**Hand-over after the visit to the garden and camping buyer of a supermarket chain**

They want a small portable charcoal grill with a lid, for families of four who cook in the garden, at the lake or on a campsite. People drive there and walk the last stretch with the grill in one hand. Volume is 100,000 a year.

What they ask for:
- **Cooking:** at least 800 cm² of cooking surface, for 3 kg of food over 1 kg of charcoal.
- **Heat:** adjustable with the lid on. Closing the grill down must put the fire out. No ash may fall on the ground.
- **Size:** assembled, it must stand in a shelf bay 420 mm wide, 420 mm deep and 430 mm high.
- **Mass:** 2.5 kg empty.
- **Carrying:** one hand, grill cold, with the lid held on. The grip and everything between it and the grill must bear four times the empty weight. Leave 30 mm of height for all four fingers.
- **Lid fastening:** worked by a thumb, with 10 to 40 N. Below that it could open in the car.
- **Lid in use:** lifted with a bare hand while cooking.
- **Standing:** upright on a 10-degree slope, loaded, with the food pushed to one side.
- **Weather:** three summers outdoors without rusting through.
- **Standard:** EN 1860-1 for charcoal barbecues, including safe edges.

Nothing else has to fit to it. It should sell at about 35 euros, so it may leave the factory at 11 euros at most.

The maker is a general household metalware firm. It has machining, welding, wire and tube work, presses large and small, paint, powder, plating and enamel lines, and an assembly hall. Its suppliers cover castings, plastics, rubber, glass, wood, springs, turned parts and fasteners.

# The design

## What the brief comes down to

Loaded, the grill weighs about 7.0 kg: 3.0 empty, 3 of food and 1 of charcoal. That is 69 N. On uneven ground it may rest on two opposite legs, 246 mm apart. On the 10° slope, with the food pushed downhill, the centre of mass lies 31 + 286 × tan 10° = 81 mm towards the lower one, as worked out below, and that leg carries 69 × (0.5 + 81 / 246) = 57 N. Four times the empty weight is 4 × 3.0 × 9.81 = 118 N, so I design the carrying path for 120 N.

A round grate of 800 cm² is 319 mm across. The outermost 10 mm carries the ring and cooks poorly, so I take 343 mm: 924 cm², or 819 cm² without that edge. This gives a bowl rim of 356 mm, the 14-inch class, and leaves room in the 420 mm bay for fastenings.

## Layout: what carries, and what stands

| Choice | Options | Outcome |
|---|---|---|
| Shells | **pressed, enamelled steel**; cast aluminium; stainless steel | Aluminium cast 2.5 mm thick weighs 6.8 kg/m², against 4.7 for 0.6 mm steel. Stainless costs several times as much per kilogram. The 11-euro aim decides for enamelled steel. |
| Carrying | **handle on a latched lid**; two handles on the bowl | Handles on the bowl need two hands; the brief allows one. |
| Latches | **three**; two | Two leave 134 N at their weakest against 120 N, and the lid can rock about the line between them. |
| Legs | **four, splayed 16°**; three splayed; four upright | See below. |

The feet touch the ground at a radius of 123 mm, so four legs put the tipping line 87 mm from the middle. Food on one half of the grate lies 73 mm off centre and moves the centre of mass by 3 × 73 / 7.0 = 31 mm. With all the mass taken at the rim, 286 mm up, four legs tip at atan(56/286) = 11°. Three tip at 6°, and so do four upright legs under the same seats.

## Two shells that meet without a gasket

The bowl is 118 mm deep, in 0.6 mm steel. Two ledges carry the grates 82 mm apart. That leaves about 5 litres for fuel; 1 kg of lump charcoal at 0.25 kg/l takes 4. Each ledge ends in a step that keeps its grate in place with about 2 mm of play.

The lid is 0.5 mm thick and lies flat on the bowl's curled rim. Its curled skirt centres it with 2.1 mm a side, or 4.2 mm on the diameter. Enamel takes 0.64 of that, and a bowl 210 K hotter takes 356 × 12e-6 × 210 = 0.9. The curls also stiffen the edges and turn the cut metal out of reach.

## Air in, air out, ash down

Three slots in the floor give 1,120 mm², and ash falls through them. Three 14 mm holes in the lid give 3 × 154 = 460 mm². A flat disc turns over each set. The lid's holes lie on a 19 mm radius, so after 60° there is 19 − 14 = 5 mm of metal between hole edges. The 48° floor slots shut in 60°, with 12° of overlap at each end.

Each disc turns on a shoulder rivet. The shoulder leaves 0.7 mm for a wave washer, whose friction holds the setting. The fire may relax the lower one, so its heat has to be measured and its steel chosen to suit.

The bottom disc gets too hot for a bare hand, so a wire arm welded to it brings a phenolic knob out from under the bowl. The arm has 77° of swing between two legs. Two slots would need 90°; three need 60°.

The ash dish hangs on the legs. They spread downward through its closed holes, so it wedges and cannot slide down. It needs no fasteners and braces the legs.

## Latches that pull past centre

A wire bail hooks over the lid's step and is drawn down by a lever. Shut, the bail's pivot lies 14° inside the line from hook to lever pin, so tension holds the lever on its stop. The bail is its own spring. Its cranked 2.2 mm wire stands about 15 mm off the line of pull, so at 100 N each side sees 50 × 15 / 1.05 = 710 MPa, where spring-hard stainless wire yields in bending at about 1,000.

I estimate 100 N per latch, and 67 to 137 N when the rim height is half a millimetre out. Three then press with at least 200 N. On a high rim the pull peaks at about 150 N as the lever passes its centre, which is 1,070 MPa in the bail and would stretch it for good. Before release the rim's height must be held closer, or the bail reshaped. All these figures need testing.

## A cool grip over a dished crown

The lid's crown is dished and the handle's arch stands on upright feet, which gives the fingers 58 mm under its middle and 31 at the outer edge of the outer ones. An arch 22 mm lower would leave only 9 there. Phenolic is the usual choice near heat, and fibre washers slow its flow from the lid; how hot the handle's feet get has yet to be measured against the compound's limit. The screws come from inside into nuts held in the handle, so the mould needs no inserts.

## Materials and processes at 100,000 a year

| Pieces | Material | Process and what it asks |
|---|---|---|
| Bowl, lid | enamelling steel DC04EK, 0.6 and 0.5 mm (the model still has painted DC01) | Draw, pierce, curl, enamel: one thickness, rounded corners, holes with room for the coat |
| Ash dish | galvanised DX51D, 0.4 mm | Draw, pierce, curl: a shallow cone |
| Legs | DC01 tube, 15 × 0.6 mm | Cut square, chrome plate, dimple onto the nut |
| Leg nuts, latch pins | C10C | Cold form, nickel plate |
| Latch bases, levers | DC01, 1.2 mm | Progressive die, nickel plate: holes clear of the bends |
| Latch backings | stainless 430, 1.2 mm | Blank and curve to the wall |
| Leg plates | stainless 430, 1.5 mm | Blank, pierce and form: dished over the seat, curved to the floor |
| Bails | stainless 301 wire | CNC bend: inside radius 1.5 wire diameters |
| Dampers | DC01, 1 mm | Blank and form, plate: a flat seat |
| Damper rivets | stainless 304 | Cold head: hollow tail |
| Damper arm | S235 wire, 4 mm | Cut, resistance weld to the bottom disc, plate with it |
| Grates | S235 wire | Resistance weld, plate: bars cross over the ring |
| Handle | phenolic | Compression mould: draft, two slides |
| Feet | EPDM | Mould |
| Name plate | aluminium 1050 | Blank, crown, pierce, anodise |

Bought parts are M6 and M4 screws, M4 nuts, M3 clinch studs and lock nuts, washers, plate rivets and a push-on phenolic knob. Serrated washers lock the leg screws, because the fire would relax a spring.

## Order of assembly

1. Build each latch: bail into lever, studs into base, then the pin.
2. Fit the latches to the bowl with backing plates and lock nuts, then rivet on the bottom damper with its arm and knob.
3. Fit nuts and feet to the legs, push the legs up through the dish, and screw them on from inside the bowl, each through its plate.
4. Lay in the charcoal grate, then the cooking grate.
5. Fit name plate, damper and handle to the lid. Put it on and shut the latches.

## Check against the brief

| Target | Verdict |
|---|---|
| 800 cm² | Met: 924 |
| 3 kg food, 1 kg charcoal | Met: 0.0115 × 339² / 8 / 2.65 = 62 MPa in the longest cooking bar with all the food on one half of the grate, and 0.0038 × 240² / 8 / 2.65 = 10 MPa in the longest charcoal bar, while S235 yields at about 180 MPa even at 500 °C; about 5 litres for fuel against 4 |
| Heat control, fire goes out | To be tested; the dampers close fully but are not gas-tight |
| No ash on the ground | To be tested; the dish lies under the slots |
| Bay 420 × 420 × 430 mm | Met: 381 mm over the bails, 413 mm high |
| 2.5 kg | **Missed**: 2.8 kg bare, about 3.0 enamelled; the buyer must say whether 3 kg will do |
| Four times the weight | To be tested; 13 MPa in the handle, latch preload above the load by estimate |
| 30 mm for the fingers | Met: 58 mm in the middle, 50 under the inner ridges, 44 over the middle of the outer fingers and 31 at their outer edge |
| Latch force 10 to 40 N | **Missed**: about 9 N to shut and 8 to open, by estimate, and less on a low rim |
| Bare hand on the lid | To be tested |
| 10° slope | Tipping met by calculation with 1 kg of charcoal and the lid on, at 11°; still to be worked out with the charcoal burnt away and the lid off; leg seats to be tested |
| Three summers, EN 1860-1 | To be tested |
| 11 euros | Not costed yet: parts, finishing and assembly have to be added up before release; served by thin pressed steel, no gasket, one screw per leg and a dish without fasteners |

**Weak spots**
- Each leg hangs on one screw in 0.6 mm sheet. On two legs on the 10° slope, the lower one stands 6° from upright and takes 57 × sin 6° = 6 N across it. The upper one stands at 26°; with the food pushed uphill it carries 69 × (0.5 − 19 / 246) = 29 N and takes 29 × sin 26° = 13 N across it. I estimate that the seat alone bends above 14 N, which leaves almost nothing for a knock. Against a push outward the ash dish helps, as it bears on the leg's outside. A knock inward gets such help only after 1 to 2 mm of play at the dish. A 0.5 mm bowl would save only 0.13 kg and raise that stress by 44%. Charcoal burns about 20 mm above these seats and drops embers on them, so a stainless plate inside the bowl, 46 mm across and dished over the raised seat to bear on the floor around it, backs each one. Without it, the tube's edge bears 7.5 mm out on one side and the washer's 9 mm out on the other. The plate bears 23 mm out, so the same sheet takes 14 × (7.5 + 23) / (7.5 + 9) = 26 N by estimate: twice the 13 N, and no more. A test with the fire lit must show it.
- More latch preload would cure the light lever, but would overstress the bail further on a high rim. Each lever needs a snap catch on its base instead, which alone takes the thumb over 10 N; a test must show that a high rim stays under 40.
- The bottom damper's knob is parted from the hot disc by 115 mm of bare wire. A test must show that it stays cool enough for a bare hand.
- The lid damper's tab is bare steel over a hot lid and needs a glove. It must get a phenolic knob too, whose fastening has to be worked out; the model below doesn't have it yet.

**Open points**
- The snap catch's shape and spring have to be worked out; the model below doesn't have it yet.
- Leg seats, latches, the lid damper's tab, the heat of the bottom damper's knob, tipping with the charcoal burnt away and the lid off, and the cost hold up the grill's release.
- The buyer's answer on mass is needed before tools are ordered.

design.py (build123d, millimetres) builds the pieces and their assembly, and ends with product, the parts list, where each made piece names the folder of its shop programs. Its other words: bodies: what moves as one, the first standing still; joins: how the copies of a body hold; joints: a tree, each at 0 in the pose drawn; after: joints that move first; holds_by: the pair that keeps a setting, or hand, or load; loose: taken away before the rest moves; stops: copies that meet at the end of a range; order: each copy with the way it comes from, and how far; show: about six seconds of the product at work; slack: loose by nature, but captive; carries: the load of its use; yearly: how many are made in a year; spec: the ratings, loads, sizes and flows of such a product.

FILE: design.py
"""Portable 14-inch charcoal kettle grill."""
from functools import cache
from math import cos, radians, sin, sqrt, tan

from build123d import *


UP = (Align.CENTER, Align.CENTER, Align.MIN)
DOWN = (Align.CENTER, Align.CENTER, Align.MAX)
M3_CLEAR, M4_CLEAR, M6_CLEAR = 3.7, 5.5, 7  # holes in the shells, with room for the enamel
LID_T, BOWL_T = 0.5, 0.6  # without the enamel that stiffens them

# Legs and feet
LEG_D, LEG_WALL, LEG_L, SPLAY, LEG_R = 15, 0.6, 180, 16, 80
LEG_ANGLES = (45, 135, 225, 315)
DIMPLE_AT, DIMPLE_DEPTH, DIMPLE_R = 9, 0.8, 1.5
NUT_D, NUT_L, NUT_HEAD, NUT_GROOVE_W, NUT_CHAMFER = 13.9, 13, 1, 3.3, 0.8  # NUT_D is over a knurl 0.3 deep, which crushes to the tube's bore
NUT_GROOVE_D = LEG_D - 2 * (LEG_WALL + DIMPLE_DEPTH)
PAD_R, PAD_FLANK, PAD_H, PAD_BLEND = 10, 4, 2, 2  # flat, stiff seats for the legs in the bowl's floor
LEG_PLATE_T, LEG_PLATE_D = 1.5, 46  # backs each seat inside the bowl, as wide as the floor's corner allows
FOOT_D, FOOT_H, FOOT_FLOOR, FOOT_EDGE, FOOT_LIP, FOOT_GRIP = 18, 14, 3, 3, 0.5, 0.4
FOOT_RING_Z, FOOT_RING_R, FOOT_RING_H = 9, 0.8, 0.3  # a ring inside grips the tube

# Drawn pieces are rows of (radius, height, corner radius). Bowl and lid count from the plane where they meet.
BOWL_DEPTH, FLOOR_R, SUMP_R = 118, 52, 108
FIRE_LEDGE_Z, FIRE_STEP_R, FIRE_STEP_H = -92, 124.5, 6  # a steep step keeps the charcoal grate on its ledge
COOK_LEDGE_Z, COOK_LEDGE_R = -10.5, 168.5
WALL_LEAN, BELLY_Z = 12, -59
# Each rim ends in a skirt that is curled inward: outside radius, lower end, the curl's outside radius, its degrees, thickness
BOWL_RIM = (178, -2, 1.8, 180, BOWL_T)


def floor_z(r):
    return -BOWL_DEPTH + (r - FLOOR_R) * tan(radians(SPLAY))


def wall_r(z):
    return COOK_LEDGE_R + (z - COOK_LEDGE_Z) * tan(radians(WALL_LEAN))


BOWL_ROWS = [(0, -BOWL_DEPTH, 0), (FLOOR_R, -BOWL_DEPTH, 10), (SUMP_R, floor_z(SUMP_R), 12), (113, FIRE_LEDGE_Z, 3),
             (FIRE_STEP_R, FIRE_LEDGE_Z, 2.5), (FIRE_STEP_R + 0.5, FIRE_LEDGE_Z + FIRE_STEP_H, 1.5), (134, -83, 20),
             (wall_r(BELLY_Z), BELLY_Z, 55), (COOK_LEDGE_R, COOK_LEDGE_Z, 1.2), (174, COOK_LEDGE_Z, 2.5), (174.1, -BOWL_T, 1.2),
             (BOWL_RIM[0] - BOWL_T, -BOWL_T, 1.2), (BOWL_RIM[0] - BOWL_T, BOWL_RIM[1], 0)]
CROWN_R, CROWN_Z, CROWN_FLAT_R, CROWN_SLOPE, SKIRT_R, SKIRT_H = 79, 66, 45, 16, 182.5, 6.5
LID_RIM = (SKIRT_R, -SKIRT_H, 1.2, 270, LID_T)  # it passes the bowl's rim with 2 mm all round


def crown_z(r):
    return CROWN_Z - (CROWN_R - r) * tan(radians(CROWN_SLOPE))


LID_ROWS = [(0, crown_z(CROWN_FLAT_R), 0), (CROWN_FLAT_R, crown_z(CROWN_FLAT_R), 10), (CROWN_R, CROWN_Z, 4), (108, 61.5, 200),
            (167, 36, 56), (171, LID_T, 3), (SKIRT_R, LID_T, 2.5), (SKIRT_R, -SKIRT_H, 0)]
DISH_T, DISH_Z, DISH_R, DISH_HOLE_D = 0.4, 86, 126.5, 16.5
DISH_RIM = (DISH_R, -1, 1.2, 200, DISH_T)
DISH_ROWS = [(0, -14, 0), (55, -14, 3), (81, 0, 3), (DISH_R - DISH_T, 0, 0.8), (DISH_R - DISH_T, DISH_RIM[1], 0)]

# Lid vent and its damper
VENT_R, VENT_Z, VENT_TILT, SEAT_BLEND = 129, 53.5, 28, 3
SEAT_ROWS = [(0, 0, 0), (34, 0, 2), (37, 1.2, 2), (47, -12, 0)]  # a flat seat within a raised ring
VENT_HOLE_D, VENT_HOLE_R, VENT_HOLES, VENT_SET = 14, 19, 3, -14
DAMPER_T, DAMPER_R, DAMPER_TAB_R, DAMPER_TAB_W = 1, 33, 42, 12
DAMPER_ROWS = [(0, 0, 0), (27, 0, 3), (29, 1.4, 2), (31, 1.4, 2), (DAMPER_R, 0, 3), (DAMPER_TAB_R + 3, 5, 0)]

# Both dampers turn on a shoulder rivet; the shoulder seats on the shell and sets the squeeze of a wave washer
PIVOT_HEAD_D, PIVOT_HEAD_H, PIVOT_DOME_R, WAVE_T = 10, 2, 9, 0.7
PIVOT_D, PIVOT_HOLE, PIVOT_L = 5, 5.2, DAMPER_T + WAVE_T
PIVOT_TAIL_D, PIVOT_BORE, PIVOT_SET_D, PIVOT_SET_H, PIVOT_WASHER_T = 3, 1.8, 5, 0.5, 0.5

# Air intake and bottom damper
SLOTS, SLOT_IN, SLOT_OUT, SLOT_ARC, SLOT_CORNER = 3, 20, 36, 48, 2
SHUTTER_T, SHUTTER_R = DAMPER_T, 45
ARM_D, ARM_IN, ARM_OUT = 4, 12, 176  # a wire under the disc, between two slots
ARM_STOP = 8.4  # degrees beyond open and shut at which the arm meets a leg
KNOB_D, KNOB_L, KNOB_BORE, KNOB_EDGE = 18, 26, 16, 3

# Handle; the grip is rows of (degrees from the top, radius) about the arch's centre
ARCH_R, ARCH_Z, HANDLE_W, HANDLE_CROWN, HANDLE_EDGE = 78, 49, 22, 2, 1.2
GRIP_ROWS = [(0, 65), (12.5, 68.5), (28, 64.5), (40, 67.5), (52, 65.5), (64, 59), (76, 55.5), (85, 54.5)]
HANDLE_SCREW_R, POCKET_AF = 65, 7.1  # the holes in its back are six-sided, and each holds an M4 nut
POCKET_H, POCKET_FLOOR, HANDLE_SLOT_L, HANDLE_SLOT_W, FIBRE_D, FIBRE_T = 40, 4.5, 5.7, 4.4, 20, 0.8

# Name plate
PLATE_L, PLATE_W, PLATE_T, PLATE_CORNER, PLATE_R = 72, 22, 0.5, 2, 119
RIVET_D, RIVET_HOLE, RIVET_PITCH, RIVET_HEAD_R, RIVET_HEAD_H = 3, 3.2, 58, 2.8, 1.8

# Latch: x stands off the bowl's wall, z runs up it. Closed, the bail's eye lies 14 degrees inside the line from hook to pin.
LATCH_ANGLES, LATCH_Z, LATCH_T, LATCH_BEND = (-12, 108, 228), -29, 1.2, 1
BASE_W, BASE_LOW, BASE_TOP, EAR_H, NOTCH_X, NOTCH_LOW, NOTCH_TOP = 14, -12, 14.5, 11.5, 4.3, -7.5, 2.5
STUDS_Z, STUD_D, STUD_L = (3, -6), 3, 8
BACKING_W, BACKING_H, BACKING_CORNER, BACKING_HOLE = 30, 24, 5, 3.4
PIN_X, PIN_Z, EYE_X, EYE_Z, EYE_D = 7.5, 10, 6, -5, 2.6
LEVER_W, LEVER_H, LEVER_LOW, LEVER_TOP, CHEEK_X, CHEEK_TOP = 17, 14, -10, 7, 2.3, 14.5
CHEEK_FRONT, TAIL_W, TAIL_CORNER, TAIL_BEND = 11, 11.4, 4, 2
TAIL_PATH = [(LEVER_H, LEVER_LOW), (LEVER_H, -13), (11.5, -16.5), (9, -29.5)]
PIN_D, PIN_HOLE, PIN_TAIL_D, PIN_HEAD_D, PIN_HEAD_H, PIN_SET_D = 3, 3.2, 2.2, 5, 1, 3.6
PIN_TAIL_HOLE = PIN_TAIL_D + 0.1
BAIL_D, BAIL_BEND, BAIL_EYE_W, BAIL_HOOK_W, BAIL_GAP = 2.2, 4.4, 25, 19, 5
HOOK_R, KNEE_R, KNEE_Z, HOOK_SLOPE = 175.5, 189, -11, 18
BAIL_PRELOAD = 5  # degrees by which the closed latch opens each knee on bare rims; their enamel stretches it further

# Grates
RING_D, ROD_D, BAR_PITCH = 4, 5, 18
SET_DOWN = 0.25  # how far welding sinks the bars into ring and cross rod
COOKING, CHARCOAL = (169.5, 3, 18), (120, 3, 12)  # ring radius, bar diameter, number of bars

# Bought hardware
HANDLE_WASHER_T, LEG_WASHER_T = 1.5, 1.6
LOCK_M4_T, LOCK_M6_T = 0.9, 0.7  # lock washers as squeezed
NUTS = {3: (5.5, 2.4, 3.7), 4: (7, 3.2, 3.2)}  # across flats, height of the hexagon, height

# Places
FLOOR_Z = (LEG_L - PAD_H + FOOT_FLOOR - FOOT_EDGE) * cos(radians(SPLAY)) + (FOOT_D / 2 - FOOT_EDGE) * sin(radians(SPLAY)) + FOOT_EDGE
RIM_Z = FLOOR_Z - floor_z(LEG_R)
RIM = Pos(0, 0, RIM_Z)
LEG_SEATS = [Rot(0, 0, a) * Pos(LEG_R, 0, floor_z(LEG_R)) * Rot(0, -SPLAY, 0) * Pos(0, 0, PAD_H) for a in LEG_ANGLES]
WEDGE_R = LEG_R + (FLOOR_Z - DISH_Z) * tan(radians(SPLAY)) + LEG_D / 2 / cos(radians(SPLAY))  # where the dish bears on the spreading legs
DISH_HOLES = [Rot(0, 0, a) * Pos(WEDGE_R - DISH_HOLE_D / 2, 0, 0) for a in LEG_ANGLES]
LATCH_SEAT = Pos(wall_r(LATCH_Z), 0, LATCH_Z) * Rot(0, WALL_LEAN, 0)
LATCH_SEATS = [Rot(0, 0, a) * LATCH_SEAT for a in LATCH_ANGLES]
INWARD = Pos(-BOWL_T, 0, 0) * Rot(0, -90, 0)  # from a latch's seat to the inside of the wall
LATCH_HOLES = [s * INWARD * Pos(z, 0, 0) for s in LATCH_SEATS for z in STUDS_Z]
INTAKE = Pos(0, 0, -BOWL_DEPTH) * Rot(0, 0, 180 - 90 / SLOTS) * Rot(180, 0, 0)  # the arm swings midway between two legs
VENT = Pos(VENT_R, 0, VENT_Z) * Rot(0, VENT_TILT, 0)
VENT_HOLE_PLACES = PolarLocations(VENT_HOLE_R, VENT_HOLES, 180).locations
HANDLE_SEATS = [Rot(0, 0, a) * Pos(HANDLE_SCREW_R, 0, crown_z(HANDLE_SCREW_R)) * Rot(0, -CROWN_SLOPE, 0) for a in (0, 180)]
NUT_SEATS = [s * Pos(0, 0, FIBRE_T + POCKET_FLOOR) for s in HANDLE_SEATS]


def profile(rows):
    return FilletPolyline([row[:2] for row in rows], radius=[row[2] for row in rows[1:-1]])


def drawn(rows, thickness):
    """A round sheet that lies on the rows."""
    with BuildPart() as sheet:
        with BuildSketch(Plane.XZ):
            with BuildLine():
                profile(rows)
                offset(amount=thickness, side=Side.LEFT)
            make_face()
        revolve(axis=Axis.Z)
    return sheet.part


def curl(r, z, radius, degrees, thickness):
    with BuildPart() as rim:
        with BuildSketch(Plane.XZ):
            with BuildLine():
                CenterArc((r - radius, z), radius, 0, -degrees)
                offset(amount=thickness, side=Side.RIGHT)
            make_face()
        revolve(axis=Axis.Z)
    return rim.part


def curled(pressing, rim):
    with BuildPart() as piece:
        add(pressing)
        add(curl(*rim))
    return piece.part


def turned(rows):
    """The solid under the rows."""
    with BuildPart() as body:
        with BuildSketch(Plane.YZ):
            with BuildLine():
                line = profile(rows)
                Polyline(line @ 1, (0, rows[-1][1]), line @ 0)
            make_face()
        revolve(axis=Axis.Z)
    return body.part


@cache
def dome():
    """The lid's outside as a solid, without the vent seat."""
    return turned(LID_ROWS)


def on_dome(x, y):
    point, normal = dome().find_intersection_points(Axis((x, y, 2 * CROWN_Z), (0, 0, -1)))[0]
    return Plane(point, x_dir=Vector(0, 1, 0).cross(normal), z_dir=normal).location


PLATE_SEAT = on_dome(0, -PLATE_R)
RIVET_SEATS = [on_dome(x, -PLATE_R + 0.5) for x in (-RIVET_PITCH / 2, RIVET_PITCH / 2)]
PLATE_HOLES = [PLATE_SEAT.inverse() * s for s in RIVET_SEATS]
LID_HOLES = [(VENT_HOLE_D, [VENT * p for p in VENT_HOLE_PLACES]), (M4_CLEAR, HANDLE_SEATS), (M3_CLEAR, [VENT, *RIVET_SEATS])]


@cache
def lid_shell():
    """The dome with its vent seat."""
    seat = VENT * Rot(0, 0, 270) * turned(SEAT_ROWS)
    with BuildPart() as shell:
        add([dome(), seat])
        fillet(shell.edges().filter_by(GeomType.BSPLINE), SEAT_BLEND)
        offset(amount=-LID_T, openings=shell.faces().sort_by(Axis.Z)[0])
    return shell.part


def pierced_lid():
    with BuildPart() as lid:
        add(lid_shell())
        for d, places in LID_HOLES:
            with Locations(*places):
                Cylinder(d / 2, 4, mode=Mode.SUBTRACT)
    return lid.part


def make_lid():
    return curled(pierced_lid(), LID_RIM)


def air_slots():
    with BuildSketch() as slots:
        Circle(SLOT_OUT)
        Circle(SLOT_IN, mode=Mode.SUBTRACT)
        x = 2 * SLOT_OUT
        y = x * tan(radians(180 / SLOTS - SLOT_ARC / 2))
        with PolarLocations(0, SLOTS):
            Polygon((0, 0), (x, -y), (x, y), align=None, mode=Mode.SUBTRACT)
        fillet(slots.vertices(), SLOT_CORNER)
    return slots.sketch


def pad(grow, depth):
    """A leg's seat as a solid, grown by so much, down to a depth under the seat's face."""
    lean = Vector(PAD_FLANK, PAD_H).get_angle(Vector(1, 0))
    top = PAD_R + grow * tan(radians(lean / 2))
    with BuildPart() as seat:
        with Locations((0, 0, grow)):
            Cone(top + (depth + grow) * PAD_FLANK / PAD_H, top, depth + grow, align=DOWN)
        fillet(seat.edges().sort_by(Axis.Z)[-1], PAD_BLEND + grow)
    return seat.part


def bowl_shell():
    with BuildPart() as shell:
        add(drawn(BOWL_ROWS, BOWL_T))
        with Locations(*LEG_SEATS):
            add(pad(BOWL_T, PAD_H - 0.9 * BOWL_T))  # its foot ends within the curved sheet
            add(pad(0, PAD_H + BOWL_T), mode=Mode.SUBTRACT)
    return shell.part


def pierced_bowl():
    with BuildPart() as bowl:
        add(bowl_shell())
        with BuildSketch(INTAKE):
            add(air_slots())
        extrude(amount=2, both=True, mode=Mode.SUBTRACT)
        for places, d in (([INTAKE, *LATCH_HOLES], M3_CLEAR), (LEG_SEATS, M6_CLEAR)):
            with Locations(*places):
                Cylinder(d / 2, 4, mode=Mode.SUBTRACT)
    return bowl.part


def make_bowl():
    return curled(pierced_bowl(), BOWL_RIM)


def pierced_dish():
    with BuildPart() as dish:
        add(drawn(DISH_ROWS, DISH_T))
        with Locations(*DISH_HOLES):
            Cylinder(DISH_HOLE_D / 2, 2, mode=Mode.SUBTRACT)
    return dish.part


def make_ash_dish():
    return curled(pierced_dish(), DISH_RIM)


def leg_tube():
    with BuildPart() as tube:
        with Locations((0, 0, -NUT_HEAD)):
            Cylinder(LEG_D / 2, LEG_L - NUT_HEAD, align=DOWN)
        Hole(LEG_D / 2 - LEG_WALL)
    return tube.part


def make_leg():
    """Four dimples fill the nut's groove and keep its head on the tube's end."""
    with BuildPart() as leg:
        add(leg_tube())
        with Locations((0, 0, -DIMPLE_AT)), PolarLocations(LEG_D / 2 - DIMPLE_DEPTH + DIMPLE_R, 4, 30):
            Sphere(DIMPLE_R + LEG_WALL)
            Sphere(DIMPLE_R, mode=Mode.SUBTRACT)
        Cylinder(LEG_D / 2, LEG_L, align=DOWN, mode=Mode.INTERSECT)
    return leg.part


def make_leg_nut():  # knurled on both sides of the groove, so that the dimples' flanks key it
    with BuildPart() as nut:
        Cylinder(NUT_D / 2, NUT_L, align=DOWN)
        chamfer(nut.edges().sort_by(Axis.Z)[0], NUT_CHAMFER)
        Cylinder(LEG_D / 2, NUT_HEAD, align=DOWN)
        with BuildSketch(Plane.XY.offset(-DIMPLE_AT)):
            Circle(NUT_D)
            Circle(NUT_GROOVE_D / 2, mode=Mode.SUBTRACT)
        extrude(amount=NUT_GROOVE_W / 2, both=True, mode=Mode.SUBTRACT)
        Hole(6 / 2)  # M6
    return nut.part


def make_leg_plate():
    """Dished over a leg's seat, it lies on the bowl's floor around it."""
    low, high = BOWL_T / cos(radians(SPLAY)), (BOWL_T + LEG_PLATE_T) / cos(radians(SPLAY))
    with BuildPart() as layer:
        with BuildSketch(Plane.YZ):
            Polygon((FLOOR_R, floor_z(FLOOR_R) + low), (SUMP_R, floor_z(SUMP_R) + low),
                    (SUMP_R, floor_z(SUMP_R) + high), (FLOOR_R, floor_z(FLOOR_R) + high), align=None)
        revolve(axis=Axis.Z)
    with BuildPart() as plate:
        add(LEG_SEATS[0].inverse() * layer.part)
        Cylinder(LEG_PLATE_D / 2, 20, mode=Mode.INTERSECT)
        add(pad(BOWL_T + LEG_PLATE_T, PAD_H - BOWL_T - LEG_PLATE_T / 2))  # its foot ends within the layer
        add(pad(BOWL_T, PAD_H), mode=Mode.SUBTRACT)
        Hole(6.4 / 2)
    return plate.part


def make_foot():
    with BuildPart() as foot:
        Cylinder(FOOT_D / 2, FOOT_H, align=UP)
        fillet(foot.edges().sort_by(Axis.Z)[0], FOOT_EDGE)
        with Locations((0, 0, FOOT_H)):
            Hole((LEG_D - FOOT_GRIP) / 2, FOOT_H - FOOT_FLOOR)
        fillet(foot.faces().sort_by(Axis.Z)[-1].edges(), FOOT_LIP)
        with Locations((0, 0, FOOT_RING_Z)):
            Torus((LEG_D - FOOT_GRIP) / 2 - FOOT_RING_H + FOOT_RING_R, FOOT_RING_R)
    return foot.part


def tabbed_disc(radius, tab_r, tab_w, corner):
    with BuildSketch() as outline:
        Circle(radius)
        Rectangle(tab_r, tab_w, align=(Align.MIN, Align.CENTER))
        fillet(outline.vertices().filter_by(lambda v: v.X > 0), corner)
    return outline.sketch


def make_lid_damper():
    with BuildPart() as damper:
        add(drawn(DAMPER_ROWS, DAMPER_T))
        with BuildSketch():
            add(tabbed_disc(DAMPER_R, DAMPER_TAB_R, DAMPER_TAB_W, 2))
        extrude(amount=5, both=True, mode=Mode.INTERSECT)
        Hole(PIVOT_HOLE / 2)
        with Locations(*VENT_HOLE_PLACES):
            Hole(VENT_HOLE_D / 2)
    return damper.part


def make_bottom_damper():
    with BuildPart() as damper:
        with BuildSketch():
            Circle(SHUTTER_R)
            add(air_slots(), mode=Mode.SUBTRACT)
            Circle(PIVOT_HOLE / 2, mode=Mode.SUBTRACT)
        extrude(amount=SHUTTER_T)
    return damper.part


def make_damper_arm():  # welding flattens it where it lies on the disc
    with BuildPart() as arm:
        add(rod(ARM_D, ARM_OUT - ARM_IN))
        with Locations((-(ARM_IN + ARM_OUT) / 2, 0, SET_DOWN - ARM_D / 2)):
            Cylinder(SHUTTER_R, SHUTTER_T, align=DOWN, mode=Mode.SUBTRACT)
    return arm.part


def make_damper_knob():
    with BuildPart() as knob:
        Cylinder(KNOB_D / 2, KNOB_L, align=UP)
        fillet(knob.edges().filter_by(GeomType.CIRCLE), KNOB_EDGE)
        Cylinder(ARM_D / 2, KNOB_BORE, align=UP, mode=Mode.SUBTRACT)
    return knob.part


def pivot_rivet(tail):
    """From the face of its shoulder, with a hollow tail of that length."""
    with BuildPart() as rivet:
        with Locations((0, 0, PIVOT_L + PIVOT_HEAD_H - PIVOT_DOME_R)):
            Sphere(PIVOT_DOME_R)
        with Locations((0, 0, PIVOT_L)):
            Cylinder(PIVOT_HEAD_D / 2, 2 * PIVOT_HEAD_H, align=UP, mode=Mode.INTERSECT)
        Cylinder(PIVOT_D / 2, PIVOT_L, align=UP)
        with BuildSketch():
            Circle(PIVOT_TAIL_D / 2)
            Circle(PIVOT_BORE / 2, mode=Mode.SUBTRACT)
        extrude(amount=-tail)
    return rivet.part


def make_damper_rivet():
    """Its tail is rolled over on a washer, which spares the enamel. Lid and bowl are alike thick once enamelled."""
    grip = BOWL_T + PIVOT_WASHER_T
    with BuildPart() as rivet:
        add(pivot_rivet(grip))
        with BuildSketch(Plane.XY.offset(-grip)):
            Circle(PIVOT_SET_D / 2)
            Circle(PIVOT_BORE / 2, mode=Mode.SUBTRACT)
        extrude(amount=-PIVOT_SET_H)
    return rivet.part

def handle_body():
    """The scalloped arch, crowned above and below, with feet that follow the lid's crown and bear on its fibre washers."""
    def at(angle, r):
        return r * sin(radians(angle)), ARCH_Z + r * cos(radians(angle))

    grip = [(-a, r) for a, r in GRIP_ROWS[:0:-1]] + GRIP_ROWS
    end = GRIP_ROWS[-1][0]
    with BuildPart() as body:
        for y, inset in ((-HANDLE_W / 2, HANDLE_CROWN), (0, 0), (HANDLE_W / 2, HANDLE_CROWN)):
            with BuildSketch(Plane.XZ.offset(y)):
                with BuildLine():
                    back = ThreePointArc([at(a, ARCH_R - inset) for a in (-end, 0, end)])
                    under = Spline([at(a, r + inset / 2) for a, r in grip])
                    Line(back @ 0, under @ 0)
                    Line(back @ 1, under @ 1)
                make_face()
        loft()
        fillet(body.faces().filter_by(Plane.XZ).edges().filter_by(lambda e: e.length > ARCH_R), HANDLE_EDGE)
        with BuildSketch(Plane.YZ):
            lift = FIBRE_T / cos(radians(CROWN_SLOPE))
            Polygon((10, 0), (ARCH_R, 0), (ARCH_R, crown_z(ARCH_R) + lift), (10, crown_z(10) + lift), align=None)
        revolve(axis=Axis.Z, mode=Mode.SUBTRACT)
    return body.part


def nut_pocket():
    """The hole in the handle's back: an upright hexagon down to the nut's sloping seat, and a slot for the leaning screw."""
    x, _, z = NUT_SEATS[0].position
    lean = sin(radians(CROWN_SLOPE))
    with BuildPart() as pocket:
        with BuildSketch(Plane.XY.offset(z - 2)), Locations((x, 0), (x - NUTS[4][1] * lean, 0)):
            RegularPolygon(POCKET_AF / 2, 6, major_radius=False)
        extrude(amount=POCKET_H, taper=-0.5)
        split(bisect_by=Plane(NUT_SEATS[0]))
        with BuildSketch(Plane.XY.offset(z + 2)), Locations((x + POCKET_FLOOR * lean / 2, 0)):
            SlotOverall(HANDLE_SLOT_L, HANDLE_SLOT_W)
        extrude(amount=-POCKET_FLOOR - 6, taper=0.5)
    return pocket.part


def make_handle():
    with BuildPart() as handle:
        add(handle_body())
        with PolarLocations(0, 2):
            add(nut_pocket(), mode=Mode.SUBTRACT)
    return handle.part


def make_fibre_washer():  # flat as bought, and dished to the lid's crown as clamped
    with BuildPart() as washer:
        add(HANDLE_SEATS[0].inverse() * drawn(LID_ROWS, FIBRE_T))
        Cylinder(FIBRE_D / 2, 4, mode=Mode.INTERSECT)
        Hole(4.3 / 2)
    return washer.part


def plate_sheet():
    return PLATE_SEAT.inverse() * drawn(LID_ROWS, PLATE_T)


def make_name_plate():
    with BuildPart() as plate:
        add(plate_sheet())
        with BuildSketch():
            RectangleRounded(PLATE_L, PLATE_W, PLATE_CORNER)
        extrude(amount=8, both=True, mode=Mode.INTERSECT)
        with Locations(*PLATE_HOLES):
            Cylinder(RIVET_HOLE / 2, 4, mode=Mode.SUBTRACT)
    return plate.part

def channel(back, edge, width, low, top):
    """A U of latch strip along z, with its outer face at x = back and its open side at x = edge."""
    y = width / 2 if edge < back else -width / 2
    with BuildPart() as strip:
        with BuildSketch(Plane.XY.offset(low)):
            with BuildLine():
                FilletPolyline((edge, -y), (back, -y), (back, y), (edge, y), radius=LATCH_BEND + LATCH_T)
                offset(amount=LATCH_T, side=Side.LEFT)
            make_face()
        extrude(amount=top - low)
    return strip.part


STOP_H = LEVER_H - LATCH_T - 0.3  # past its dead centre the lever bears on two fingers of the base
EAR = [(STOP_H, BASE_LOW, 1), (STOP_H, NOTCH_LOW, 1), (NOTCH_X, NOTCH_LOW, 2), (NOTCH_X, NOTCH_TOP, 2), (EAR_H, NOTCH_TOP, 2), (EAR_H, BASE_TOP, 4.5)]
CHEEK = [(CHEEK_X, LEVER_LOW, 2), (CHEEK_X, CHEEK_TOP, 4), (CHEEK_FRONT, CHEEK_TOP, 4), (CHEEK_FRONT, LEVER_TOP, 0.6)]


def side_view(rows):
    with BuildSketch() as view:
        with BuildLine():
            profile(rows)
            Line(rows[-1][:2], rows[0][:2])
        make_face()
    return view.sketch


def make_latch_base():
    with BuildPart() as base:
        add(channel(0, STOP_H, BASE_W, BASE_LOW, BASE_TOP))
        with BuildSketch(Plane.XZ):
            add(side_view([(0, BASE_LOW, 0), *EAR, (0, BASE_TOP, 0)]))
            with Locations((PIN_X, PIN_Z)):
                Circle(PIN_HOLE / 2, mode=Mode.SUBTRACT)
        extrude(amount=BASE_W, both=True, mode=Mode.INTERSECT)
        with Locations(*[Pos(0, 0, z) * Rot(0, 90, 0) for z in STUDS_Z]):
            Hole(STUD_D / 2)
    return base.part


def backing_sheet():
    """Latch strip, curved to the inside of the bowl's wall."""
    radius = wall_r(LATCH_Z) / cos(radians(WALL_LEAN)) - BOWL_T
    with BuildPart() as sheet:
        with BuildSketch(Plane.YZ), Locations((0, radius)):
            Circle(radius)
            Circle(radius - LATCH_T, mode=Mode.SUBTRACT)
        extrude(amount=BACKING_H, both=True)
    return sheet.part


def make_latch_backing():  # spreads the latch's load over the thin wall and covers its holes
    with BuildPart() as backing:
        add(backing_sheet())
        with BuildSketch():
            RectangleRounded(BACKING_H, BACKING_W, BACKING_CORNER)
            with Locations(*[(z, 0) for z in STUDS_Z]):
                Circle(BACKING_HOLE / 2, mode=Mode.SUBTRACT)
        extrude(amount=4, both=True, mode=Mode.INTERSECT)
    return backing.part


def make_latch_lever():
    with BuildPart() as lever:
        add(channel(LEVER_H, CHEEK_X, LEVER_W, LEVER_LOW, CHEEK_TOP))
        with BuildSketch(Plane.XZ):
            add(side_view([(LEVER_H, LEVER_LOW, 0), *CHEEK, (LEVER_H, LEVER_TOP, 0)]))
            with Locations((EYE_X, EYE_Z)):
                Circle(EYE_D / 2, mode=Mode.SUBTRACT)
        extrude(amount=LEVER_W, both=True, mode=Mode.INTERSECT)
        with Locations(Pos(PIN_X, 0, PIN_Z) * Rot(90, 0, 0)):
            Cylinder(PIN_HOLE / 2, LEVER_W, align=UP, mode=Mode.SUBTRACT)
            Cylinder(PIN_TAIL_HOLE / 2, LEVER_W, align=DOWN, mode=Mode.SUBTRACT)
        with BuildSketch(Plane.XZ):
            with BuildLine():
                FilletPolyline(TAIL_PATH, radius=[TAIL_BEND + LATCH_T, TAIL_BEND])
                offset(amount=LATCH_T, side=Side.RIGHT)
            make_face()
        extrude(amount=TAIL_W / 2, both=True)
        fillet(lever.edges().filter_by(lambda e: abs(e.length - LATCH_T) < 0.01).group_by(Axis.Z)[0], TAIL_CORNER)
    return lever.part


def make_latch_pin():
    """A shoulder rivet, as set in the lever's far cheek."""
    with BuildPart() as pin:
        Cylinder(PIN_HEAD_D / 2, PIN_HEAD_H, align=UP)
        chamfer(pin.edges().sort_by(Axis.Z)[-1], 0.3)
        Cylinder(PIN_D / 2, LEVER_W - LATCH_T, align=DOWN)
        Cylinder(PIN_TAIL_D / 2, LEVER_W, align=DOWN)
        with Locations((0, 0, -LEVER_W)):
            Cylinder(PIN_SET_D / 2, PIN_HEAD_H, align=DOWN)
    return pin.part


def bail_corners():
    """The wire's corners, from the middle of the lever's eyes, with the bowl's radius along x."""
    eye = (LATCH_SEAT * Pos(EYE_X, 0, EYE_Z)).position
    hook_z = LID_T + BAIL_D / 2
    side = [(eye.X, BAIL_GAP / 2, eye.Z), (eye.X, BAIL_EYE_W / 2, eye.Z), (KNEE_R, BAIL_HOOK_W / 2, KNEE_Z),
            (KNEE_R, BAIL_HOOK_W / 2, hook_z + (KNEE_R - HOOK_R) * tan(radians(HOOK_SLOPE))), (HOOK_R, BAIL_HOOK_W / 2, hook_z)]
    return [Vector(p) - eye for p in side + [(x, -y, z) for x, y, z in side[::-1]]]


def make_latch_bail():
    with BuildPart() as bail:
        with BuildLine() as path:
            wire = FilletPolyline(bail_corners(), radius=BAIL_BEND)
        with BuildSketch(Plane(wire @ 0, z_dir=wire % 0)):
            Circle(BAIL_D / 2)
        sweep(path=path.line)
    return bail.part


def make_ring(grate):
    with BuildPart() as ring:
        Torus(grate[0], RING_D / 2)
    return ring.part


def rod(d, length):
    with BuildPart() as wire:
        Cylinder(d / 2, length, rotation=(0, 90, 0))
    return wire.part


def bar_length(grate, k):
    return round(2 * sqrt((grate[0] + 1) ** 2 - ((k - 0.5) * BAR_PITCH) ** 2))


def make_bar(grate, k):  # the k-th bar from the middle
    return rod(grate[1], bar_length(grate, k))


def cross_rod_length(grate):
    return (grate[2] - 1) * BAR_PITCH + 2 * ROD_D


def make_cross_rod(grate):
    return rod(ROD_D, cross_rod_length(grate))


def make_screw(d, length):
    """ISO 7045 pan head."""
    head_d, head_h = {4: (8, 3.1), 6: (12, 4.6)}[d]
    with BuildPart() as screw:
        Cylinder(head_d / 2, head_h, align=UP)
        fillet(screw.edges().sort_by(Axis.Z)[-1], 0.55 * head_h)
        Cylinder(d / 2, length, align=DOWN)
        with Locations((0, 0, head_h)), PolarLocations(0, 2, 0, 180):
            Box(d, d / 5, d, mode=Mode.SUBTRACT)
    return screw.part


def make_washer(bore, d, thickness):
    with BuildPart() as washer:
        Cylinder(d / 2, thickness, align=UP)
        Hole(bore / 2)
    return washer.part


def make_stud():  # self-clinching, without the ribbed head that sinks flush into the latch base
    with BuildPart() as stud:
        Cylinder(STUD_D / 2, STUD_L, align=UP)
    return stud.part


def make_nut(d):
    flats, hexagon_h, height = NUTS[d]
    with BuildPart() as nut:
        with BuildSketch():
            RegularPolygon(flats / 2, 6, major_radius=False)
        extrude(amount=hexagon_h)
        Cylinder(0.45 * flats, height, align=UP)
        Hole(d / 2)
    return nut.part


def make_rivet():
    grip = PLATE_T + LID_T
    with BuildPart() as rivet:
        with Locations((0, 0, RIVET_HEAD_H - RIVET_HEAD_R)):
            Sphere(RIVET_HEAD_R)
        split(bisect_by=Plane.XY)
        mirror(about=Plane.XY.offset(-grip / 2))
        Cylinder(RIVET_D / 2, grip, align=DOWN)
    return rivet.part


COOK = RIM * Pos(0, 0, COOK_LEDGE_Z + BOWL_T + RING_D / 2)
FIRE = RIM * Pos(0, 0, FIRE_LEDGE_Z + BOWL_T + RING_D / 2)
LEGS, LATCHES, GRIPS = ([RIM * s for s in seats] for seats in (LEG_SEATS, LATCH_SEATS, HANDLE_SEATS))
PIVOTS = [RIM * VENT, RIM * INTAKE]
ARM = RIM * INTAKE * Pos(0, 0, SHUTTER_T + ARM_D / 2 - SET_DOWN)
ACROSS = Pos(0, 0, (RING_D - ROD_D) / 2) * Rot(0, 0, 90)
FLIP = Rot(180, 0, 0)


def under(depth):
    return Pos(0, 0, -depth) * FLIP


def bars(place, grate, k):
    bar = make_bar(grate, k)
    return [place * Pos(0, side * (k - 0.5) * BAR_PITCH, (RING_D + grate[1]) / 2 - SET_DOWN) * bar for side in (-1, 1)]


if __name__ == "__main__":
    leg, leg_nut, foot, fibre, rivet = make_leg(), make_leg_nut(), make_foot(), make_fibre_washer(), make_rivet()
    leg_plate = make_leg_plate()
    base, lever, pin, bail, backing = make_latch_base(), make_latch_lever(), make_latch_pin(), make_latch_bail(), make_latch_backing()
    assembly = Compound(children=[
        RIM * make_bowl(),  # Bowl-1
        RIM * make_lid(),  # Lid-1
        Pos(0, 0, DISH_Z) * make_ash_dish(),  # Ash dish-1
        *[s * leg for s in LEGS],  # Leg
        *[s * leg_nut for s in LEGS],  # Leg nut
        *[s * Pos(0, 0, -LEG_L - FOOT_FLOOR) * foot for s in LEGS],  # Foot
        *[s * leg_plate for s in LEGS],  # Leg plate
        *[s * Pos(0, 0, BOWL_T + LEG_PLATE_T) * make_washer(6.4, 18, LEG_WASHER_T) for s in LEGS],  # Leg washer
        *[s * Pos(0, 0, BOWL_T + LEG_PLATE_T + LEG_WASHER_T) * make_washer(6.4, 11, LOCK_M6_T) for s in LEGS],  # Leg lock washer
        *[s * Pos(0, 0, BOWL_T + LEG_PLATE_T + LEG_WASHER_T + LOCK_M6_T) * make_screw(6, 12) for s in LEGS],  # Leg screw
        *[s * base for s in LATCHES],  # Latch base
        *[s * lever for s in LATCHES],  # Latch lever
        *[s * Pos(PIN_X, -LEVER_W / 2, PIN_Z) * Rot(90, 0, 0) * pin for s in LATCHES],  # Latch pin
        *[s * Pos(EYE_X, 0, EYE_Z) * Rot(0, -WALL_LEAN, 0) * bail for s in LATCHES],  # Latch bail
        *[RIM * s * Pos(0, 0, -BOWL_T - LATCH_T) * make_stud() for s in LATCH_HOLES],  # Latch stud
        *[s * INWARD * backing for s in LATCHES],  # Latch backing
        *[RIM * s * Pos(0, 0, LATCH_T) * make_nut(3) for s in LATCH_HOLES],  # Latch nut
        RIM * VENT * Rot(0, 0, VENT_SET) * make_lid_damper(),  # Lid damper-1
        RIM * INTAKE * make_bottom_damper(),  # Bottom damper-1
        ARM * Pos((ARM_IN + ARM_OUT) / 2, 0, 0) * make_damper_arm(),  # Damper arm-1
        ARM * Pos(ARM_OUT - KNOB_BORE, 0, 0) * Rot(0, 90, 0) * make_damper_knob(),  # Damper knob-1
        *[s * Pos(0, 0, DAMPER_T) * make_washer(5.3, 10, 0.5) for s in PIVOTS],  # Wave washer
        *[s * make_damper_rivet() for s in PIVOTS],  # Damper rivet
        *[s * under(BOWL_T) * make_washer(3.2, 7, PIVOT_WASHER_T) for s in PIVOTS],  # Rivet washer
        RIM * make_handle(),  # Handle-1
        *[RIM * s * make_nut(4) for s in NUT_SEATS],  # Handle nut
        *[s * Pos(0, 0, z) * fibre for z in (0, -LID_T - FIBRE_T) for s in GRIPS],  # Fibre washer
        *[s * under(LID_T + FIBRE_T) * make_washer(4.3, FIBRE_D, HANDLE_WASHER_T) for s in GRIPS],  # Handle washer
        *[s * under(LID_T + FIBRE_T + HANDLE_WASHER_T) * make_washer(4.1, 7.6, LOCK_M4_T) for s in GRIPS],  # Handle lock washer
        *[s * under(LID_T + FIBRE_T + HANDLE_WASHER_T + LOCK_M4_T) * make_screw(4, 14) for s in GRIPS],  # Handle screw
        RIM * PLATE_SEAT * make_name_plate(),  # Name plate-1
        *[RIM * s * Pos(0, 0, PLATE_T) * rivet for s in RIVET_SEATS],  # Plate rivet
        COOK * make_ring(COOKING),  # Cooking ring-1
        COOK * ACROSS * make_cross_rod(COOKING),  # Cooking cross rod-1
        *bars(COOK, COOKING, 1),  # Cooking bar A
        *bars(COOK, COOKING, 2),  # Cooking bar B
        *bars(COOK, COOKING, 3),  # Cooking bar C
        *bars(COOK, COOKING, 4),  # Cooking bar D
        *bars(COOK, COOKING, 5),  # Cooking bar E
        *bars(COOK, COOKING, 6),  # Cooking bar F
        *bars(COOK, COOKING, 7),  # Cooking bar G
        *bars(COOK, COOKING, 8),  # Cooking bar H
        *bars(COOK, COOKING, 9),  # Cooking bar I
        FIRE * make_ring(CHARCOAL),  # Charcoal ring-1
        FIRE * ACROSS * make_cross_rod(CHARCOAL),  # Charcoal cross rod-1
        *bars(FIRE, CHARCOAL, 1),  # Charcoal bar A
        *bars(FIRE, CHARCOAL, 2),  # Charcoal bar B
        *bars(FIRE, CHARCOAL, 3),  # Charcoal bar C
        *bars(FIRE, CHARCOAL, 4),  # Charcoal bar D
        *bars(FIRE, CHARCOAL, 5),  # Charcoal bar E
        *bars(FIRE, CHARCOAL, 6),  # Charcoal bar F
    ])


def made(name, material, finish, **words):
    return {name: {"folder": name.lower().replace(" ", "_"), "material": material, "finish": finish, **words}}


def copies(name, *numbers):
    return [f"{name}-{n}" for n in numbers]


def spot(place):
    return list(place.position)


def way(place, direction=(0, 0, 1)):
    return list((place * Pos(direction)).position - place.position)


def put(name, n, place, direction, travel):
    return {"put": [f"{name}-{n}"], "from": way(place, direction), "travel": travel}


def latches(lever, bail):
    return {f"{joint} {n}": angle for joint, angle in (("lever", lever), ("bail", bail)) for n in (1, 2, 3)}


def grate_bars(kind, grate):
    return [f"{kind} bar {letter}-{n}" for letter in "ABCDEFGHI"[:grate[2] // 2] for n in (1, 2)]


GRATES = (("Charcoal", CHARCOAL, "nickel"), ("Cooking", COOKING, "chrome"))
STAINLESS = {"material": "stainless steel", "finish": "stainless steel"}
UNDER_HANDLE = ("Handle washer", "Handle lock washer", "Handle screw")
ABOVE, BELOW = (0, 0, 1), (0, 0, -1)
LEVER_END, LID_LIFT = 159, 150
UNLATCHED, UNHOOKED = (45, -30), (100, -135)  # angles of the lever, and of the bail on it
AIR_OPEN, AIR_SHUT = {"vent": -VENT_SET, "intake": 0}, {"vent": -VENT_SET - 180 / VENT_HOLES, "intake": 180 / SLOTS}

product = {
    "name": "Portable charcoal kettle grill",
    "yearly": 100000,
    "pieces": {
        **made("Bowl", "steel DC01", "#1c1a1c paint"),
        **made("Lid", "steel DC01", "#dc1f30 paint"),
        **made("Ash dish", "galvanised steel DX51D", "zinc steel"),
        **made("Leg", "steel DC01", "chrome", set=True),
        **made("Leg nut", "cold-heading steel C10C", "nickel", threads=[{"male": False, "d": 6, "pitch": 1, "from": [0, 0, 0], "to": [0, 0, -NUT_L]}]),
        **made("Leg plate", "stainless steel 430", "stainless steel"),
        **made("Foot", "rubber EPDM", "black rubber"),
        **made("Latch base", "steel DC01", "nickel"),
        **made("Latch backing", "stainless steel 430", "stainless steel"),
        **made("Latch lever", "steel DC01", "nickel"),  # strip in temper C390 (EN 10139), so that the tail bears a thumb
        **made("Latch pin", "cold-heading steel C10C", "nickel", set=True),
        **made("Latch bail", "stainless spring steel 301", "stainless steel", flexible=True),
        **made("Lid damper", "steel DC01", "chrome"),
        **made("Bottom damper", "steel DC01", "nickel"),
        **made("Damper arm", "mild steel S235", "nickel"),
        **made("Damper rivet", "stainless steel 304", "stainless steel", set=True),
        **made("Handle", "bakelite", "black plastic"),
        **made("Name plate", "aluminium 1050-H14", "aluminium"),
        **{name: piece for kind, grate, finish in GRATES
           for wire in [f"{kind} ring", f"{kind} cross rod", *(bar[:-2] for bar in grate_bars(kind, grate))]
           for name, piece in made(wire, "mild steel S235", finish).items()},
        "Leg screw": {"bought": "ISO7045 M6x12", **STAINLESS},
        "Leg washer": {"bought": "wide washer ISO 7093 6.4 x 18", **STAINLESS},
        "Leg lock washer": {"bought": "serrated lock washer DIN 6798 A 6.4 x 11", **STAINLESS},  # its teeth hold where the fire would relax a spring
        "Latch stud": {"bought": "STUD M3x8", **STAINLESS},
        "Latch nut": {"bought": "all-metal lock nut DIN 980 M3", "material": "steel", "finish": "nickel",
                      "threads": [{"male": False, "d": 3, "pitch": 0.5, "from": [0, 0, 0], "to": [0, 0, NUTS[3][2]]}]},
        "Wave washer": {"bought": "DIN137 M5", **STAINLESS},
        "Rivet washer": {"bought": "ISO7089 M3", **STAINLESS},
        "Handle screw": {"bought": "ISO7045 M4x14", **STAINLESS},  # tightened to 0.6 Nm, which closes its spring washer
        "Handle nut": {"bought": "ISO4032 M4", **STAINLESS},
        "Handle washer": {"bought": "penny washer 4.3 x 20 x 1.5", **STAINLESS},
        "Handle lock washer": {"bought": "spring lock washer DIN 127 B 4.1 x 7.6", **STAINLESS},
        "Fibre washer": {"bought": "heat-proof mineral fibre washer 4.3 x 20 x 0.8", "material": "fibre", "finish": "#7a2e22 plastic"},
        "Damper knob": {"bought": "push-on phenolic knob 18 x 26 for 4 mm wire", "material": "bakelite", "finish": "black plastic"},
        "Plate rivet": {"bought": "RIVET 3x1", "material": "aluminium", "finish": "aluminium"},
    },
    "bodies": {
        "bowl": ["Bowl-1"],
        "lid": ["Lid-1", "Handle-1", "Name plate-1", "Wave washer-1", "Damper rivet-1", "Rivet washer-1", *copies("Fibre washer", 1, 2, 3, 4),
                *[c for name in ("Handle nut", *UNDER_HANDLE, "Plate rivet") for c in copies(name, 1, 2)]],
        "lid damper": ["Lid damper-1"],
        "bottom damper": ["Bottom damper-1", "Damper arm-1", "Damper knob-1"],
        **{f"lever {n}": [f"Latch lever-{n}", f"Latch pin-{n}"] for n in (1, 2, 3)},
        **{f"bail {n}": [f"Latch bail-{n}"] for n in (1, 2, 3)},
    },

    "joins": [
        *[join for n in (1, 2, 3, 4) for join in ([f"Leg-{n}", f"Leg nut-{n}", "crimp"], [f"Foot-{n}", f"Leg-{n}", "press"], ["Ash dish-1", f"Leg-{n}", "rests"])],
        *[[f"Damper rivet-{n}", f"Rivet washer-{n}", "stake"] for n in (1, 2)],
        *[[stud, f"Latch base-{n}", "press"] for n in (1, 2, 3) for stud in copies("Latch stud", 2 * n - 1, 2 * n)],  # self-clinching
        *[[f"Latch pin-{n}", f"Latch lever-{n}", "stake"] for n in (1, 2, 3)],
        ["Damper arm-1", "Bottom damper-1", "weld"], ["Damper knob-1", "Damper arm-1", "press"],
        *[[bar, f"{kind} {carrier}-1", "weld"]  # resistance welds; each ring is also butt-welded to itself
          for kind, grate, _ in GRATES for bar in grate_bars(kind, grate) for carrier in ("ring", "cross rod")],
        *[[f"{kind} ring-1", "Bowl-1", "rests"] for kind, _, _ in GRATES],
    ],
    "joints": [
        *[{"name": f"lever {n}", "type": "hinge", "on": "bowl", "moves": f"lever {n}", "at": spot(s * Pos(PIN_X, 0, PIN_Z)),
           "axis": way(s, (0, -1, 0)), "range": [0, LEVER_END],  # with the lid on, its rim stops the lever at 136
           "holds_by": "hand",  # open, it falls back; shut, the stretched bail holds it on its stop past dead centre
           "after": {f"bail {n}": UNHOOKED[1]}}  # the lever moves first, and the freed bail trails it
          for n, s in enumerate(LATCHES, 1)],
        *[{"name": f"bail {n}", "type": "hinge", "on": f"lever {n}", "moves": f"bail {n}", "at": spot(s * Pos(EYE_X, 0, EYE_Z)),
           "axis": way(s, (0, -1, 0)), "slack": True}  # only when unhooked: latched, the lid's rim stretches it
          for n, s in enumerate(LATCHES, 1)],
        {"name": "lid", "type": "slide", "on": "bowl", "moves": "lid", "at": spot(RIM), "axis": ABOVE, "range": [0, LID_LIFT], "loose": True,
         "after": latches(*UNHOOKED)},  # unlatched, it lifts right off and may be turned
        {"name": "vent", "type": "hinge", "on": "lid", "moves": "lid damper", "at": spot(RIM * VENT), "axis": way(VENT),
         "holds_by": ["Wave washer-1", "Lid damper-1"]},
        {"name": "intake", "type": "hinge", "on": "bowl", "moves": "bottom damper", "at": spot(RIM * INTAKE), "axis": ABOVE,
         "range": [-ARM_STOP, 180 / SLOTS + ARM_STOP],
         "holds_by": ["Wave washer-2", "Bottom damper-1"]},
    ],
    "stops": [
        *[{"joint": f"lever {n}", "at": angle, "between": [f"Latch lever-{n}", stop]}
          for n in (1, 2, 3) for angle, stop in ((0, f"Latch base-{n}"), (LEVER_END, "Bowl-1"))],
        *[{"joint": "intake", "at": angle, "between": ["Damper arm-1", stop]}
          for angle, stop in ((-ARM_STOP, "Leg-2"), (180 / SLOTS + ARM_STOP, "Leg-3"))],
    ],
    "order": [
        {"put": ["Bowl-1"]},
        *[step for n, s in enumerate(LATCHES, 1) for step in (
            {"group": f"latch {n}", "steps": [
                {"put": [f"Latch lever-{n}"]}, put("Latch bail", n, s, (1, 0, 0), 30),  # its ends are spread and spring through the eyes
                {"group": f"base {n}", "steps": [{"put": [f"Latch base-{n}"]}, *[put("Latch stud", k, s, (1, 0, 0), 20) for k in (2 * n - 1, 2 * n)]]},
                {"put": [f"@base {n}"], "from": way(s, (-1, 0, 0)), "travel": 20}, put("Latch pin", n, s, (0, -1, 0), 25)]},
            {"put": [f"@latch {n}"], "from": way(s, (1, 0, 0)), "travel": 30},
            put("Latch backing", n, s, (-1, 0, 0), 15), *[put("Latch nut", k, s, (-1, 0, 0), 15) for k in (2 * n - 1, 2 * n)])],
        {"group": "bottom damper", "steps": [
            {"put": ["Bottom damper-1"]}, put("Damper arm", 1, INTAKE, ABOVE, 20), put("Damper knob", 1, INTAKE, (1, 0, 0), 30)]},
        {"put": ["@bottom damper"], "from": BELOW, "travel": 20},
        put("Wave washer", 2, INTAKE, ABOVE, 20), put("Rivet washer", 2, INTAKE, BELOW, 20), put("Damper rivet", 2, INTAKE, ABOVE, 20),
        {"group": "stand", "steps": [
            {"put": ["Ash dish-1"]},
            *[step for n, s in enumerate(LEGS, 1) for step in (
                {"group": f"leg {n}", "steps": [{"put": [f"Leg nut-{n}"]}, put("Leg", n, s, BELOW, 20), put("Foot", n, s, BELOW, 20)]},
                {"put": [f"@leg {n}"], "from": way(s, BELOW), "travel": 110})]]},
        {"put": ["@stand"], "from": BELOW, "travel": 40},  # the legs are loose in the dish until each has its screw
        *[put(name, n, s, ABOVE, 20) for n, s in enumerate(LEGS, 1) for name in ("Leg plate", "Leg washer", "Leg lock washer", "Leg screw")],
        *[step for kind, grate, _ in GRATES for step in (
            {"group": f"{kind} grate", "steps": [{"put": [f"{kind} ring-1"]}, {"put": grate_bars(kind, grate), "from": ABOVE, "travel": 20},
                                                 {"put": [f"{kind} cross rod-1"], "from": BELOW, "travel": 20}]},
            {"put": [f"@{kind} grate"], "from": ABOVE, "travel": 120})],
        {"group": "lid", "steps": [
            {"put": ["Lid-1"]},
            put("Name plate", 1, PLATE_SEAT, ABOVE, 20),
            *[put("Plate rivet", n, s, ABOVE, 20) for n, s in enumerate(RIVET_SEATS, 1)],
            put("Lid damper", 1, VENT, ABOVE, 20), put("Wave washer", 1, VENT, ABOVE, 20),
            put("Rivet washer", 1, VENT, BELOW, 20), put("Damper rivet", 1, VENT, ABOVE, 20),
            *[put("Fibre washer", n, s, ABOVE, 20) for n, s in enumerate(GRIPS, 1)],
            put("Handle", 1, RIM, ABOVE, 30),
            *[step for n, s in enumerate(GRIPS, 1) for step in (put("Handle nut", n, RIM, ABOVE, 45), put("Fibre washer", n + 2, s, BELOW, 20))],
            *[put(name, n, s, BELOW, 20) for n, s in enumerate(GRIPS, 1) for name in UNDER_HANDLE]]},
        {"put": ["@lid"], "from": ABOVE, "travel": 40},  # it goes on with the latches open, and they are shut last
    ],
    "carries": [{"on": grate_bars("Cooking", COOKING), "newtons": 30}, {"on": grate_bars("Charcoal", CHARCOAL), "newtons": 10}],

    "spec": {
        "size": [None, None, 413], "grams": 2810, "use": "outdoor",
        "loads": [{"on": "Handle-1", "newtons": 120, "way": ABOVE}],
        "hot": {bar: 500 for bar in grate_bars("Charcoal", CHARCOAL)},
        "flows": [{"of": "air", "bar": 0, "in": spot(RIM * INTAKE * Pos(-(SLOT_IN + SLOT_OUT) / 2, 0, SHUTTER_T / 2)),
                   "out": spot(RIM * VENT * Rot(0, 0, VENT_SET / 2) * VENT_HOLE_PLACES[0] * Pos(0, 0, DAMPER_T / 2)),
                   "open": AIR_OPEN, "shut": AIR_SHUT, "bore": 12}],  # shut, metal lies on enamel and smothers the fire, but isn't gas-tight
    },
    "show": [
        {"move": latches(*UNLATCHED), "seconds": 0.4},
        {"move": latches(*UNHOOKED), "seconds": 0.6},
        {"move": {"lid": LID_LIFT}, "seconds": 1.3},
        {"move": {"lid": 0}, "seconds": 1.2},
        {"move": AIR_OPEN, "seconds": 0.5},
        {"move": AIR_SHUT, "seconds": 1},
        {"move": latches(*UNLATCHED), "seconds": 0.6},
        {"move": latches(0, 0), "seconds": 0.4},
    ],
}
